**Kick-off: deep well plate adapter for a heater-shaker**

Labs that run the heater-shaker on a pipetting robot's deck want to heat and mix in 96-well, 2 mL deep well plates. The shaker has only a flat platform. We need an adapter that seats the plate on it and carries heat into the wells. We expect to sell 1,000 a year.

**The shaker (fixed).** The platform is flat, 130 x 90 mm, with a central M3 thread 6 mm deep. The shaker comes with M3 x 7 pan head screws (T10, head 5.6 x 2.4 mm), which we must use. Four lugs, 8.3 mm wide and 2.5 mm high, stand 35 mm either side of centre. They run from 34.5 to 39 mm off the long centreline, with inner ends rounded R3.5. The orbit is 2 mm in diameter at up to 3,000 rpm, and the heat is 37 to 95 °C. Latches hold the plate's flange.

**The plate (fixed).** Polypropylene, to ANSI/SLAS 1 and 4: 8 x 12 wells at 9 mm pitch, in a block 108.8 x 72.8 mm. The bottoms are 110 degree cones, some with sharp tips. The skirt is 123 x 81 mm inside and ends 1 mm below the tips. Ribs 1 mm thick join it to the block on the lines between wells, from 1 mm above the tips. The space between is otherwise open for 20 mm above the tips. Full, the plate weighs 2.9 N, centred 20 mm above the tips.

**Targets**
- Every well bears on its cone, none on its tip, over the whole heat range.
- The outer wells, which lose most heat, do not lag.
- A plate brought in 1 mm off centre still goes home.
- The adapter does not shift at full speed.
- 150 g at most.
- It withstands wiping with water and 70% ethanol by a gloved hand.
- Works cost €80, with €5,000 for tooling.

We have milling, turning and printing in house, and regular suppliers for mouldings, castings, sheet metal, extrusions, fasteners and surface finishing.

## Design

**What shaking and heat ask for**

At 3,000 rpm on a 1 mm radius the acceleration is 314² x 0.001 = 99 m/s², about 10 g. The full plate weighs 2.9 N and I allow 1.2 N for the adapter, so the side load is 4.1 x 10 = 41 N, turning with the orbit. I take it all to act 20 mm above the well tips.

Heat brings the second load case. From 20 to 95 °C the polypropylene block grows by 54.4 x 75 x 0.00012 = 0.5 mm at each end. Whatever surrounds the wells must leave room for that.

**Seats in place of a flat plate**

A flat heated plate inside the skirt would be cheapest, but the wells would stand on their tips, which the brief forbids, and hardly any heat would cross. So each well gets a conical seat of 110 degrees, 12 mm across at the mouth. At 9 mm pitch the seats run into each other and leave scalloped ridges, which I round to R0.5 so that they are kind to a glove.

Tips vary and some are sharp. A 3.2 mm dimple at the bottom of each seat goes 0.3 mm below a fully sharp tip, so the flanks always bear first. Below the dimple 2.1 mm of metal remains. The tips sit 2.4 mm above the platform, which keeps the skirt's edge 1.4 mm clear of it.

Ninety-six seats only share the plate if they are level. All cones lie in one common profile zone of 0.05 mm to the underside, out to 10 mm across, and each seat is within 0.05 mm of its true place.

**Warming the outer wells past 36 ribs**

The outer wells lose heat through their sides, so metal should rise beside them. A closed wall is stiff and simple, but the ribs start 1 mm above the tips, so it would have to stop there and would warm nothing. I let the wall rise 15.2 mm above the tips, inside the 20 mm available, and slot it for every rib: 11 slots on each long side and 7 on each short side. That leaves 32 fingers and 4 corner posts.

The slots are 3.4 mm wide, which gives a 1 mm rib 1.2 mm on either side, right up to its root. They run down to tip level and end on a ledge, except for the four over the platform's lugs, which are open below.

The long sides set the wall's thickness. Between the block and the skirt there is 40.5 - 36.4 = 4.1 mm. I spend 1.5 mm on clearance to the skirt and 0.8 mm on clearance to the wells, which leaves 1.8 mm of metal at the fingers' edges. The inside follows a 12.7 mm circle round each well, so the middle of a finger is 1.15 mm thick. The outline comes to 114 x 78 mm.

Fingers that touched the wells would heat better and steady the plate. But the hot block would jam against them, so I keep the gap. Of its 0.8 mm, about 0.4 mm is left at 95 °C, since the aluminium grows a little too.

The corner of a square well lies 6.9 mm from the well's centre, outside the 6.35 mm radius of the hollow. Each post therefore has a round relief of R2.5 in its inside corner.

**Catching a plate that is off centre**

The inside edges at the top carry a 0.9 mm bevel, which leaves a narrow flat and no knife edge. The slots have 45 degree mouths: 1 mm of lead-in, and 2 mm at the eight slots beside the posts. The bevels bring the plate to within 0.8 mm, and the cones centre it once the ribs are down in their slots.

The slots have to allow for that 0.8 mm too, so they run 4 mm in from the outside. At 3.2 mm the ribs would clear the inner ends by only about 0.5 mm, and one could land on the seats' rim there before the cones centre the plate. The further 0.8 mm makes it 0.5 + 0.8 = 1.3 mm. It takes a little of the seats' rim, but nothing from the 10 mm across that carries a well.

**Holding on to the platform**

Four notches, 8.7 mm wide and 3 mm high, drop over the lugs with 0.2 mm at each side and 0.3 mm at the inner end. They place the adapter; friction under the screw's clamp carries the shaking. At a friction of 0.15 that takes 41 / 0.15 = 273 N.

The screw goes in the centre, where four seats meet. Its head sits in a 6 mm counterbore on a 2 mm floor, so 5 mm of thread enters the platform. The head stays about 0.9 mm clear of the wells. At 0.8 N m it pulls with about 0.8 / (0.22 x 0.003) = 1,200 N. So short a screw stretches very little, and bedding in costs it most of that. I estimate that 330 N remains.

The underside bears on a land 110 x 74 mm, 1.5 mm proud and flat within 0.05 mm. The thin ledges at the slots' outer ends then hang clear of the platform.

**Aluminium, because of 150 g**

The body has a volume of about 44.4 cm³. In copper that is 400 g and in brass 380 g, far over the limit. Plastics are light but barely conduct. Aluminium 6061-T6 gives 120 g, conducts well and takes a good anodised coat, which suits water and ethanol.

**Milled, because of the tooling money**

Die casting is the obvious rival. A die for 32 thin fingers would cost several times the €5,000 allowed, and the fingers would need draft in a narrow gap. Casting alloys also conduct and anodise less well. At 1,000 a year I mill from sawn, stress-relieved 20 mm plate.

- **Underside first, in the vise:** land, notches and screw hole from one zero. The notch corners are R3.5, so a 6 mm cutter can make them.
- **Then the whole top, with the land on a vacuum plate:** pins in the hole and two notches locate it. Nothing grips a finger, and the seats take their height from the land.
- **Cutters:** the slots suit a 3 mm cutter at five diameters deep. The seats are drilled, countersunk and finished with a 6 mm ball mill, so no special form tool is needed.
- **Finish:** tumbled, then clear anodised.

**Putting it to use**

The only bought part is the shaker's own M3 x 7 screw. With the latches open, lower the body over the lugs, drive the screw from above to 0.8 N m and check that the body does not rock. Then lower the plate and close the latches. Grip the body by its posts.

**Check against the brief**

- **No well on its tip:** met; 0.3 mm clear under a sharp tip, and no less when hot, since a well pushed off centre climbs its 35° flank faster than the dimple's 31° floor rises.
- **Every well on its cone, 37 to 95 °C:** missed by the sum, and still to be tested. At 95 °C the end wells move about 0.37 mm outwards against their seats (49.5 x 75 x 0.0001, the difference in expansion between plate and aluminium) and will ride up one flank unless the plate gives. Each seat, dimple included, must be stretched outwards from the tray's centre by its own well's travel, so that the well slides along and does not climb. That costs contact, and so some heat, most of all in the outer wells. How much, and how the ridges between the seats then run and are rounded, has to be worked out.
- **Outer wells do not lag:** to be tested. The fingers warm them across an air gap.
- **1 mm off centre:** met by the sum straight along or across, not shown on a diagonal. The skirt allows 1.5 mm and the bevels 1.7 mm. The wall then leaves the plate 0.8 mm of play, and the ribs clear the slots' inner ends by 1.3 mm, so 1.3 - 0.8 = 0.5 mm is left. On a diagonal it is tighter: 0.7 mm off each way, a rib's corner lies 1.2 mm across and 1.0 mm in from the centre of the slot's round end, so only 1.7 - √(1.2² + 1.0²) = 0.1 mm is left. The general tolerance lets a slot lie 0.3 mm out of place, so the slots need a closer one before release, and the fit is still to be tested.
- **No shift at full speed:** to be tested. The estimated 330 N against 273 N is a thin margin.
- **150 g:** met, 120 g.
- **Wiping with water and ethanol:** the anodised finish stands both liquids, but the wiping itself is to be tested, since a cloth that snags a fingertip can bend it. Bleach would pit the aluminium and must be rinsed off.
- **€80 and €5,000:** not costed; the machining time and the vacuum plate must be priced before release. Two set-ups, standard cutters, no die and the shaker's own screw serve both.

Two weak spots remain. With no friction, and with the whole 41 N put on the plate, the latches must hold down 41 / tan 35° + 41 x 2 x 20 / 63 = 85 N. The brief gives no latch force, so this must be measured. And the fingers are slender: with a section modulus of 1.2 mm³, 26 N on a tip 11 mm above the root gives 26 x 11 / 1.2 = 240 MPa, which is yield. In use they only guide the plate in, but a careless grip can bend one. That stays open: if the wiping test bends any, the fingers must become shorter, and the warming of the outer wells be checked with them so.

The model that follows doesn't have the stretched seats yet, and that holds up its release. With them in, check at 37 and 95 °C that all 96 wells bear and how the outer ones warm, and lower a plate 1 mm off centre in every direction.

design.py (build123d, millimetres) builds the pieces and their assembly, and ends with product, the parts list, where each made piece names the folder of its shop programs. Its other words: bodies: what moves as one, the first standing still; joints: a tree, each at 0 in the pose drawn; holds_by: the pair that keeps a setting, or hand, or load; stops: copies that meet at the end of a range; order: each copy with the way it comes from, and how far; show: about six seconds of the product at work; stands: false if it is held, hung or bolted down; mounted: what a wall, door or bench holds; comes_out: pulls right out; hosted: borne by the machine named in part_of; part_of: the larger machine; carries: the load of its use; yearly: how many are made in a year; spec: the ratings, loads, sizes and flows of such a product; tolerances: datums, sizes and fits that matter, by piece.

FILE: design.py
"""Deep well plate adapter: a milled tray that carries a heater-shaker's heat into 96 V-bottom wells."""
from math import pi, radians, tan

from build123d import *


# Tray; it stands inside the skirt of an ANSI/SLAS 1 plate, 127.76 x 85.48
LENGTH, WIDTH, HEIGHT, CORNER_R = 114, 78, 17.6, 4
LAND_INSET, LAND_H = 2, 1.5  # contact land on the heated platform

# Seats for the well bottoms, ANSI/SLAS 4
PITCH, COLUMNS, ROWS = 9, 12, 8
SEAT_D, SEAT_SLOPE, RIM_Z, RIDGE_R = 12, 35, 6.6, 0.5
DIMPLE_D = 3.2  # room for the tip of the well, so that its cone bears first
DIMPLE_POINT, TIP_GAP = 118, 0.3  # drilled this far below a fully sharp tip

# Inside of the wall; it stands clear of the wells, which spread by 0.5 mm a side when hot
HOLLOW_D = 12.7
RELIEF_R, RELIEF_OFFSET, BLEND_R = 2.5, 3.7, 1.5  # room in each post for the corner of a square well

# Slots for the plate's ribs, and lead-ins at the finger tips
SLOT_W, SLOT_DEPTH, SLOT_Z = 3.4, 4, 2.4  # deep enough for the ribs of a plate that is still 0.8 mm off centre
LEAD_IN, POST_LEAD_IN = 1, 2
BEVEL = 0.9  # leaves a narrow flat in place of a knife edge

# Notches over the platform's four lugs
NOTCH_W, NOTCH_DEPTH, NOTCH_H, NOTCH_R = 8.7, 4.8, 3, 3.5
NOTCH_SPAN = 70

# Fixing hole for M3, ISO 273 medium
CBORE_D = 6
HOLE_D, CBORE_Z = 3.4, 2

# The M3 x 7 screw that the host is sold with, spares included; head to ISO 14583
SCREW_D, SCREW_L, SCREW_PITCH = 3, 7, 0.5
HEAD_D, HEAD_H = 5.6, 2.4
HEAD_R = 1.2
LOBE_OUTER, LOBE_INNER, LOBE_R, SOCKET_DEPTH = 2.8, 2.05, 0.45, 1.2  # T10 socket, ISO 10664

SLOPE = tan(radians(SEAT_SLOPE))
APEX_Z = RIM_Z - SEAT_D / 2 * SLOPE
DIMPLE_Z = APEX_Z - TIP_GAP  # lowest point of a seat
SPAN_X, SPAN_Y = (COLUMNS - 1) * PITCH, (ROWS - 1) * PITCH
PLATFORM_Z = SCREW_L - CBORE_Z  # the screw goes this far into the platform
UNSCREW = 360 * PLATFORM_Z / SCREW_PITCH


def seat_cut():
    """A cone with a dimple at its tip, wide enough to run into its neighbours."""
    r = SEAT_D / 2 + 2 * RIDGE_R
    shoulder = DIMPLE_Z + DIMPLE_D / 2 / tan(radians(DIMPLE_POINT / 2))
    with BuildPart() as cone:
        with BuildSketch(Plane.XZ):
            Polygon((0, DIMPLE_Z), (DIMPLE_D / 2, shoulder), (DIMPLE_D / 2, APEX_Z + DIMPLE_D / 2 * SLOPE),
                    (r, APEX_Z + r * SLOPE), (0, APEX_Z + r * SLOPE), align=None)
        revolve(axis=Axis.Z)
    return cone.part


def slot_cut(lead_in):
    """A round-ended slot with a 45 degree mouth, centred on the wall's outer face."""
    mouth = SLOT_W / 2 + lead_in
    with BuildPart() as slot:
        with BuildSketch(Plane.XY.offset(SLOT_Z)):
            SlotOverall(2 * SLOT_DEPTH, SLOT_W, rotation=90)
        extrude(amount=HEIGHT - SLOT_Z)
        with BuildSketch(Plane.XZ):
            Polygon((0, HEIGHT - mouth), (mouth, HEIGHT), (-mouth, HEIGHT), align=None)
        extrude(amount=SLOT_DEPTH, both=True)
    return slot.part


def wall():
    """Hollowed round each outer well, relieved in the corners and bevelled inside."""
    with BuildPart() as ring:
        with BuildSketch(Plane.XY.offset(RIM_Z)) as plan:
            RectangleRounded(LENGTH, WIDTH, CORNER_R)
            Rectangle(SPAN_X, SPAN_Y, mode=Mode.SUBTRACT)
            with GridLocations(PITCH, PITCH, COLUMNS, ROWS):
                Circle(HOLLOW_D / 2, mode=Mode.SUBTRACT)
            with GridLocations(SPAN_X + 2 * RELIEF_OFFSET, SPAN_Y + 2 * RELIEF_OFFSET, 2, 2):
                Circle(RELIEF_R, mode=Mode.SUBTRACT)
            fillet(plan.vertices(Select.LAST), BLEND_R)
        extrude(amount=HEIGHT - RIM_Z)
        chamfer(ring.faces().sort_by(Axis.Z)[-1].inner_wires()[0].edges(), BEVEL)
    return ring.part


def make_adapter():
    with BuildPart() as adapter:
        # Floor with 96 seats and rounded ridges, and the wall round it
        with BuildSketch(Plane.XY.offset(LAND_H)):
            RectangleRounded(LENGTH, WIDTH, CORNER_R)
        extrude(amount=RIM_Z + RIDGE_R - LAND_H)
        with GridLocations(PITCH, PITCH, COLUMNS, ROWS):
            add(seat_cut(), mode=Mode.SUBTRACT)
        fillet(adapter.edges().filter_by(GeomType.HYPERBOLA), RIDGE_R)
        split(bisect_by=Plane.XY.offset(RIM_Z), keep=Keep.BOTTOM)
        add(wall())

        # Slots part the wall into 4 posts to grip, and 32 slender fingers that yield at 26 N on a tip
        for slots, across, turn in ((COLUMNS - 1, WIDTH, 0), (ROWS - 1, LENGTH, 90)):
            with Locations(Rot(Z=turn)):
                with GridLocations(PITCH, across, slots - 2, 2):
                    add(slot_cut(LEAD_IN), mode=Mode.SUBTRACT)
                with GridLocations((slots - 1) * PITCH, across, 2, 2):
                    add(slot_cut(POST_LEAD_IN), mode=Mode.SUBTRACT)

        # Contact land, lug notches and screw seat
        with BuildSketch():
            RectangleRounded(LENGTH - 2 * LAND_INSET, WIDTH - 2 * LAND_INSET, CORNER_R)
        extrude(amount=LAND_H)
        with BuildSketch():
            with GridLocations(NOTCH_SPAN, WIDTH, 2, 2):
                RectangleRounded(NOTCH_W, 2 * NOTCH_DEPTH, NOTCH_R)
        extrude(amount=NOTCH_H, mode=Mode.SUBTRACT)
        with Locations((0, 0, RIM_Z)):
            CounterBoreHole(HOLE_D / 2, CBORE_D / 2, RIM_Z - CBORE_Z)
    return adapter.part


def make_screw():
    with BuildPart() as screw:
        with BuildSketch():
            Circle(HEAD_D / 2)
        extrude(amount=HEAD_H)
        fillet(screw.edges().sort_by(Axis.Z)[-1], HEAD_R)
        with BuildSketch():
            Circle(SCREW_D / 2)
        extrude(amount=-SCREW_L)
        chamfer(screw.edges().sort_by(Axis.Z)[0], SCREW_PITCH / 2)
        with BuildSketch(Plane.XY.offset(HEAD_H)):
            Circle(LOBE_OUTER / 2)
            with PolarLocations(LOBE_INNER / 2 + LOBE_R, 6):
                Circle(LOBE_R, mode=Mode.SUBTRACT)
        extrude(amount=-SOCKET_DEPTH, mode=Mode.SUBTRACT)
    return screw.part


if __name__ == "__main__":
    adapter, screw = make_adapter(), make_screw()
    assembly = Compound(children=[
        Location((0, 0, PLATFORM_Z)) * adapter,  # Adapter-1
        Location((0, 0, PLATFORM_Z + CBORE_Z)) * screw,  # Screw-1
    ])

SCREW_GRIP = [LOBE_OUTER / 2, 0, SCREW_L + HEAD_H]
POST_GRIP = [SPAN_X / 2, -WIDTH / 2, PLATFORM_Z + HEIGHT / 2]
PLATE_STROKE = HEIGHT - APEX_Z
ADAPTER_N, PLATE_N = 1.2, 2.9  # weights; the plate holds 96 x 2 mL
PLATE_CG = 20  # height of the full plate's centre of mass over its tips
ORBIT_D, ORBIT_RPM = 2, 3000
SHAKE_N = round((ADAPTER_N + PLATE_N) * (ORBIT_RPM * pi / 30)**2 * ORBIT_D / 2 / 9810)
# What the host's latches must hold down, so that the plate neither climbs its cones nor tips, even with no friction
LATCH_N = round(SHAKE_N * (1 / SLOPE + 2 * PLATE_CG / SPAN_Y))
RUNNING_NMM, TIGHT_NMM, BREAKAWAY_NMM = 5, 800, 600  # 1200 N of clamp, 330 N once bedded in; the shaking needs 273 N
SEATING = 8  # degrees from first touch to tight
BEARING_D = 10  # the part of each cone that carries the well and passes its heat
GAUGE_Z = round(APEX_Z + DIMPLE_D / 2 * SLOPE - 0.2, 1)  # a seat's place is gauged in its dimple

product = {
    "name": "Deep well plate adapter for a heater-shaker",
    "yearly": 1000,
    "part_of": "laboratory heater-shaker",
    "stands": False,
    "mounted": ["Adapter-1"],  # drawn onto the host's platform by the screw and located by four lugs
    "pieces": {
        "Adapter": {"folder": "adapter", "material": "aluminium 6061-T6", "finish": "anodised aluminium"},
        "Screw": {"bought": "six-lobe pan head screw M3x7 T10, A2-70 stainless, black oxide",
                  "material": "stainless steel 304", "grams": 0.7,
                  "finish": "blackened steel",  # black oxide on stainless
                  "threads": [{"male": True, "d": SCREW_D, "pitch": SCREW_PITCH, "from": [0, 0, 0], "to": [0, 0, -SCREW_L]}]},
    },
    "bodies": {"adapter": ["Adapter-1"], "screw": ["Screw-1"]},
    "joints": [{"name": "fixing", "type": "screw", "on": "adapter", "moves": "screw", "at": [0, 0, SCREW_L], "axis": [0, 0, 1],
                "pitch": SCREW_PITCH, "range": [0, UNSCREW], "hosted": True, "comes_out": True,
                "holds_by": ["Screw-1", "Adapter-1"]}],
    "stops": [{"joint": "fixing", "at": 0, "between": ["Screw-1", "Adapter-1"]}],
    "order": [{"put": ["Adapter-1"]}, {"put": ["Screw-1"], "from": [0, 0, 1], "travel": 25}],
    "show": [{"move": {"fixing": UNSCREW}, "seconds": 3}, {"move": {"fixing": 0}, "seconds": 3}],
    "carries": [{"on": ["Adapter-1"], "newtons": PLATE_N + LATCH_N}],
    "tolerances": {"Adapter": {
        "general": "ISO 2768-mK",
        "datums": [[PITCH, PITCH, 0], [CBORE_D / 2, 0, CBORE_Z + 1], [PITCH / 2, -WIDTH / 2, HEIGHT / 2]],
        "features": [{"at": [PITCH, PITCH, 0], "place": 0.025, "ra": 1.6},
                     {"at": [(NOTCH_SPAN + NOTCH_W) / 2, 0.5 - WIDTH / 2, (LAND_H + NOTCH_H) / 2], "place": 0.1},
                     {"at": [(HOLE_D + CBORE_D) / 4, 0, CBORE_Z], "place": 0.1},
                     *[{"at": [seat.position.X, seat.position.Y, GAUGE_Z], "d": DIMPLE_D, "position": 0.1}
                       for seat in GridLocations(PITCH, PITCH, COLUMNS, ROWS)]],
        "profile": {"of": "all seat cones, in one common zone to the land", "to_d": BEARING_D, "zone": 0.05, "ra": 3.2}}},
    "spec": {
        "size": [LENGTH, WIDTH, PLATFORM_Z + HEIGHT], "grams": 120,
        "mates": [["Adapter-1", "pitch 9"], ["Screw-1", "M3"]],
        "meets": ["water", "ethanol"], "range_c": [20, 95], "celsius": [-10, 95],
        "rpm": ORBIT_RPM,  # the host's orbit; nothing spins
        # The side load turns with the orbit; all of it acts at the plate's centre of mass
        "loads": [{"on": "Adapter-1", "newtons": SHAKE_N, "way": [0, 1, 0], "at": [0, 0, PLATFORM_Z + APEX_Z + PLATE_CG]}],
        "acts": [
            {"act": "set the adapter over the lugs", "mate": "heater-shaker platform", "grip": "Adapter-1",
             "at": POST_GRIP, "from": NOTCH_H, "to": 0, "by": ["weight"],
             "curve": [[NOTCH_H, -ADAPTER_N], [0, -ADAPTER_N]], "source": "worked"},
            {"act": "tighten the screw with a T10 driver", "joint": "fixing", "from": UNSCREW, "to": 0, "grip": "Screw-1",
             "at": SCREW_GRIP, "hold": "Adapter-1", "by": [["Screw-1", "Adapter-1"], "the platform's thread"],
             "curve": [[UNSCREW, RUNNING_NMM], [SEATING, RUNNING_NMM], [0, TIGHT_NMM]], "source": "worked"},
            {"act": "plate in nest", "mate": "deep well plate", "hold": "Adapter-1", "from": PLATE_STROKE, "to": 0,
             "by": ["weight of the full plate"], "curve": [[PLATE_STROKE, -PLATE_N], [0, -PLATE_N]], "source": "worked"},
            {"act": "lift the plate out", "mate": "deep well plate", "hold": "Adapter-1", "from": 0, "to": PLATE_STROKE,
             "by": ["weight of the full plate"], "curve": [[0, PLATE_N], [PLATE_STROKE, PLATE_N]], "source": "worked"},
            {"act": "undo the screw with a T10 driver", "joint": "fixing", "from": 0, "to": UNSCREW, "grip": "Screw-1",
             "at": SCREW_GRIP, "hold": "Adapter-1", "by": [["Screw-1", "Adapter-1"], "the platform's thread"],
             "curve": [[0, BREAKAWAY_NMM], [SEATING, RUNNING_NMM], [UNSCREW, RUNNING_NMM]], "source": "worked"},
            {"act": "lift the adapter off", "mate": "heater-shaker platform", "grip": "Adapter-1",
             "at": POST_GRIP, "from": 0, "to": NOTCH_H, "by": ["weight"],
             "curve": [[0, ADAPTER_N], [NOTCH_H, ADAPTER_N]], "source": "worked"},
        ],
    },
}
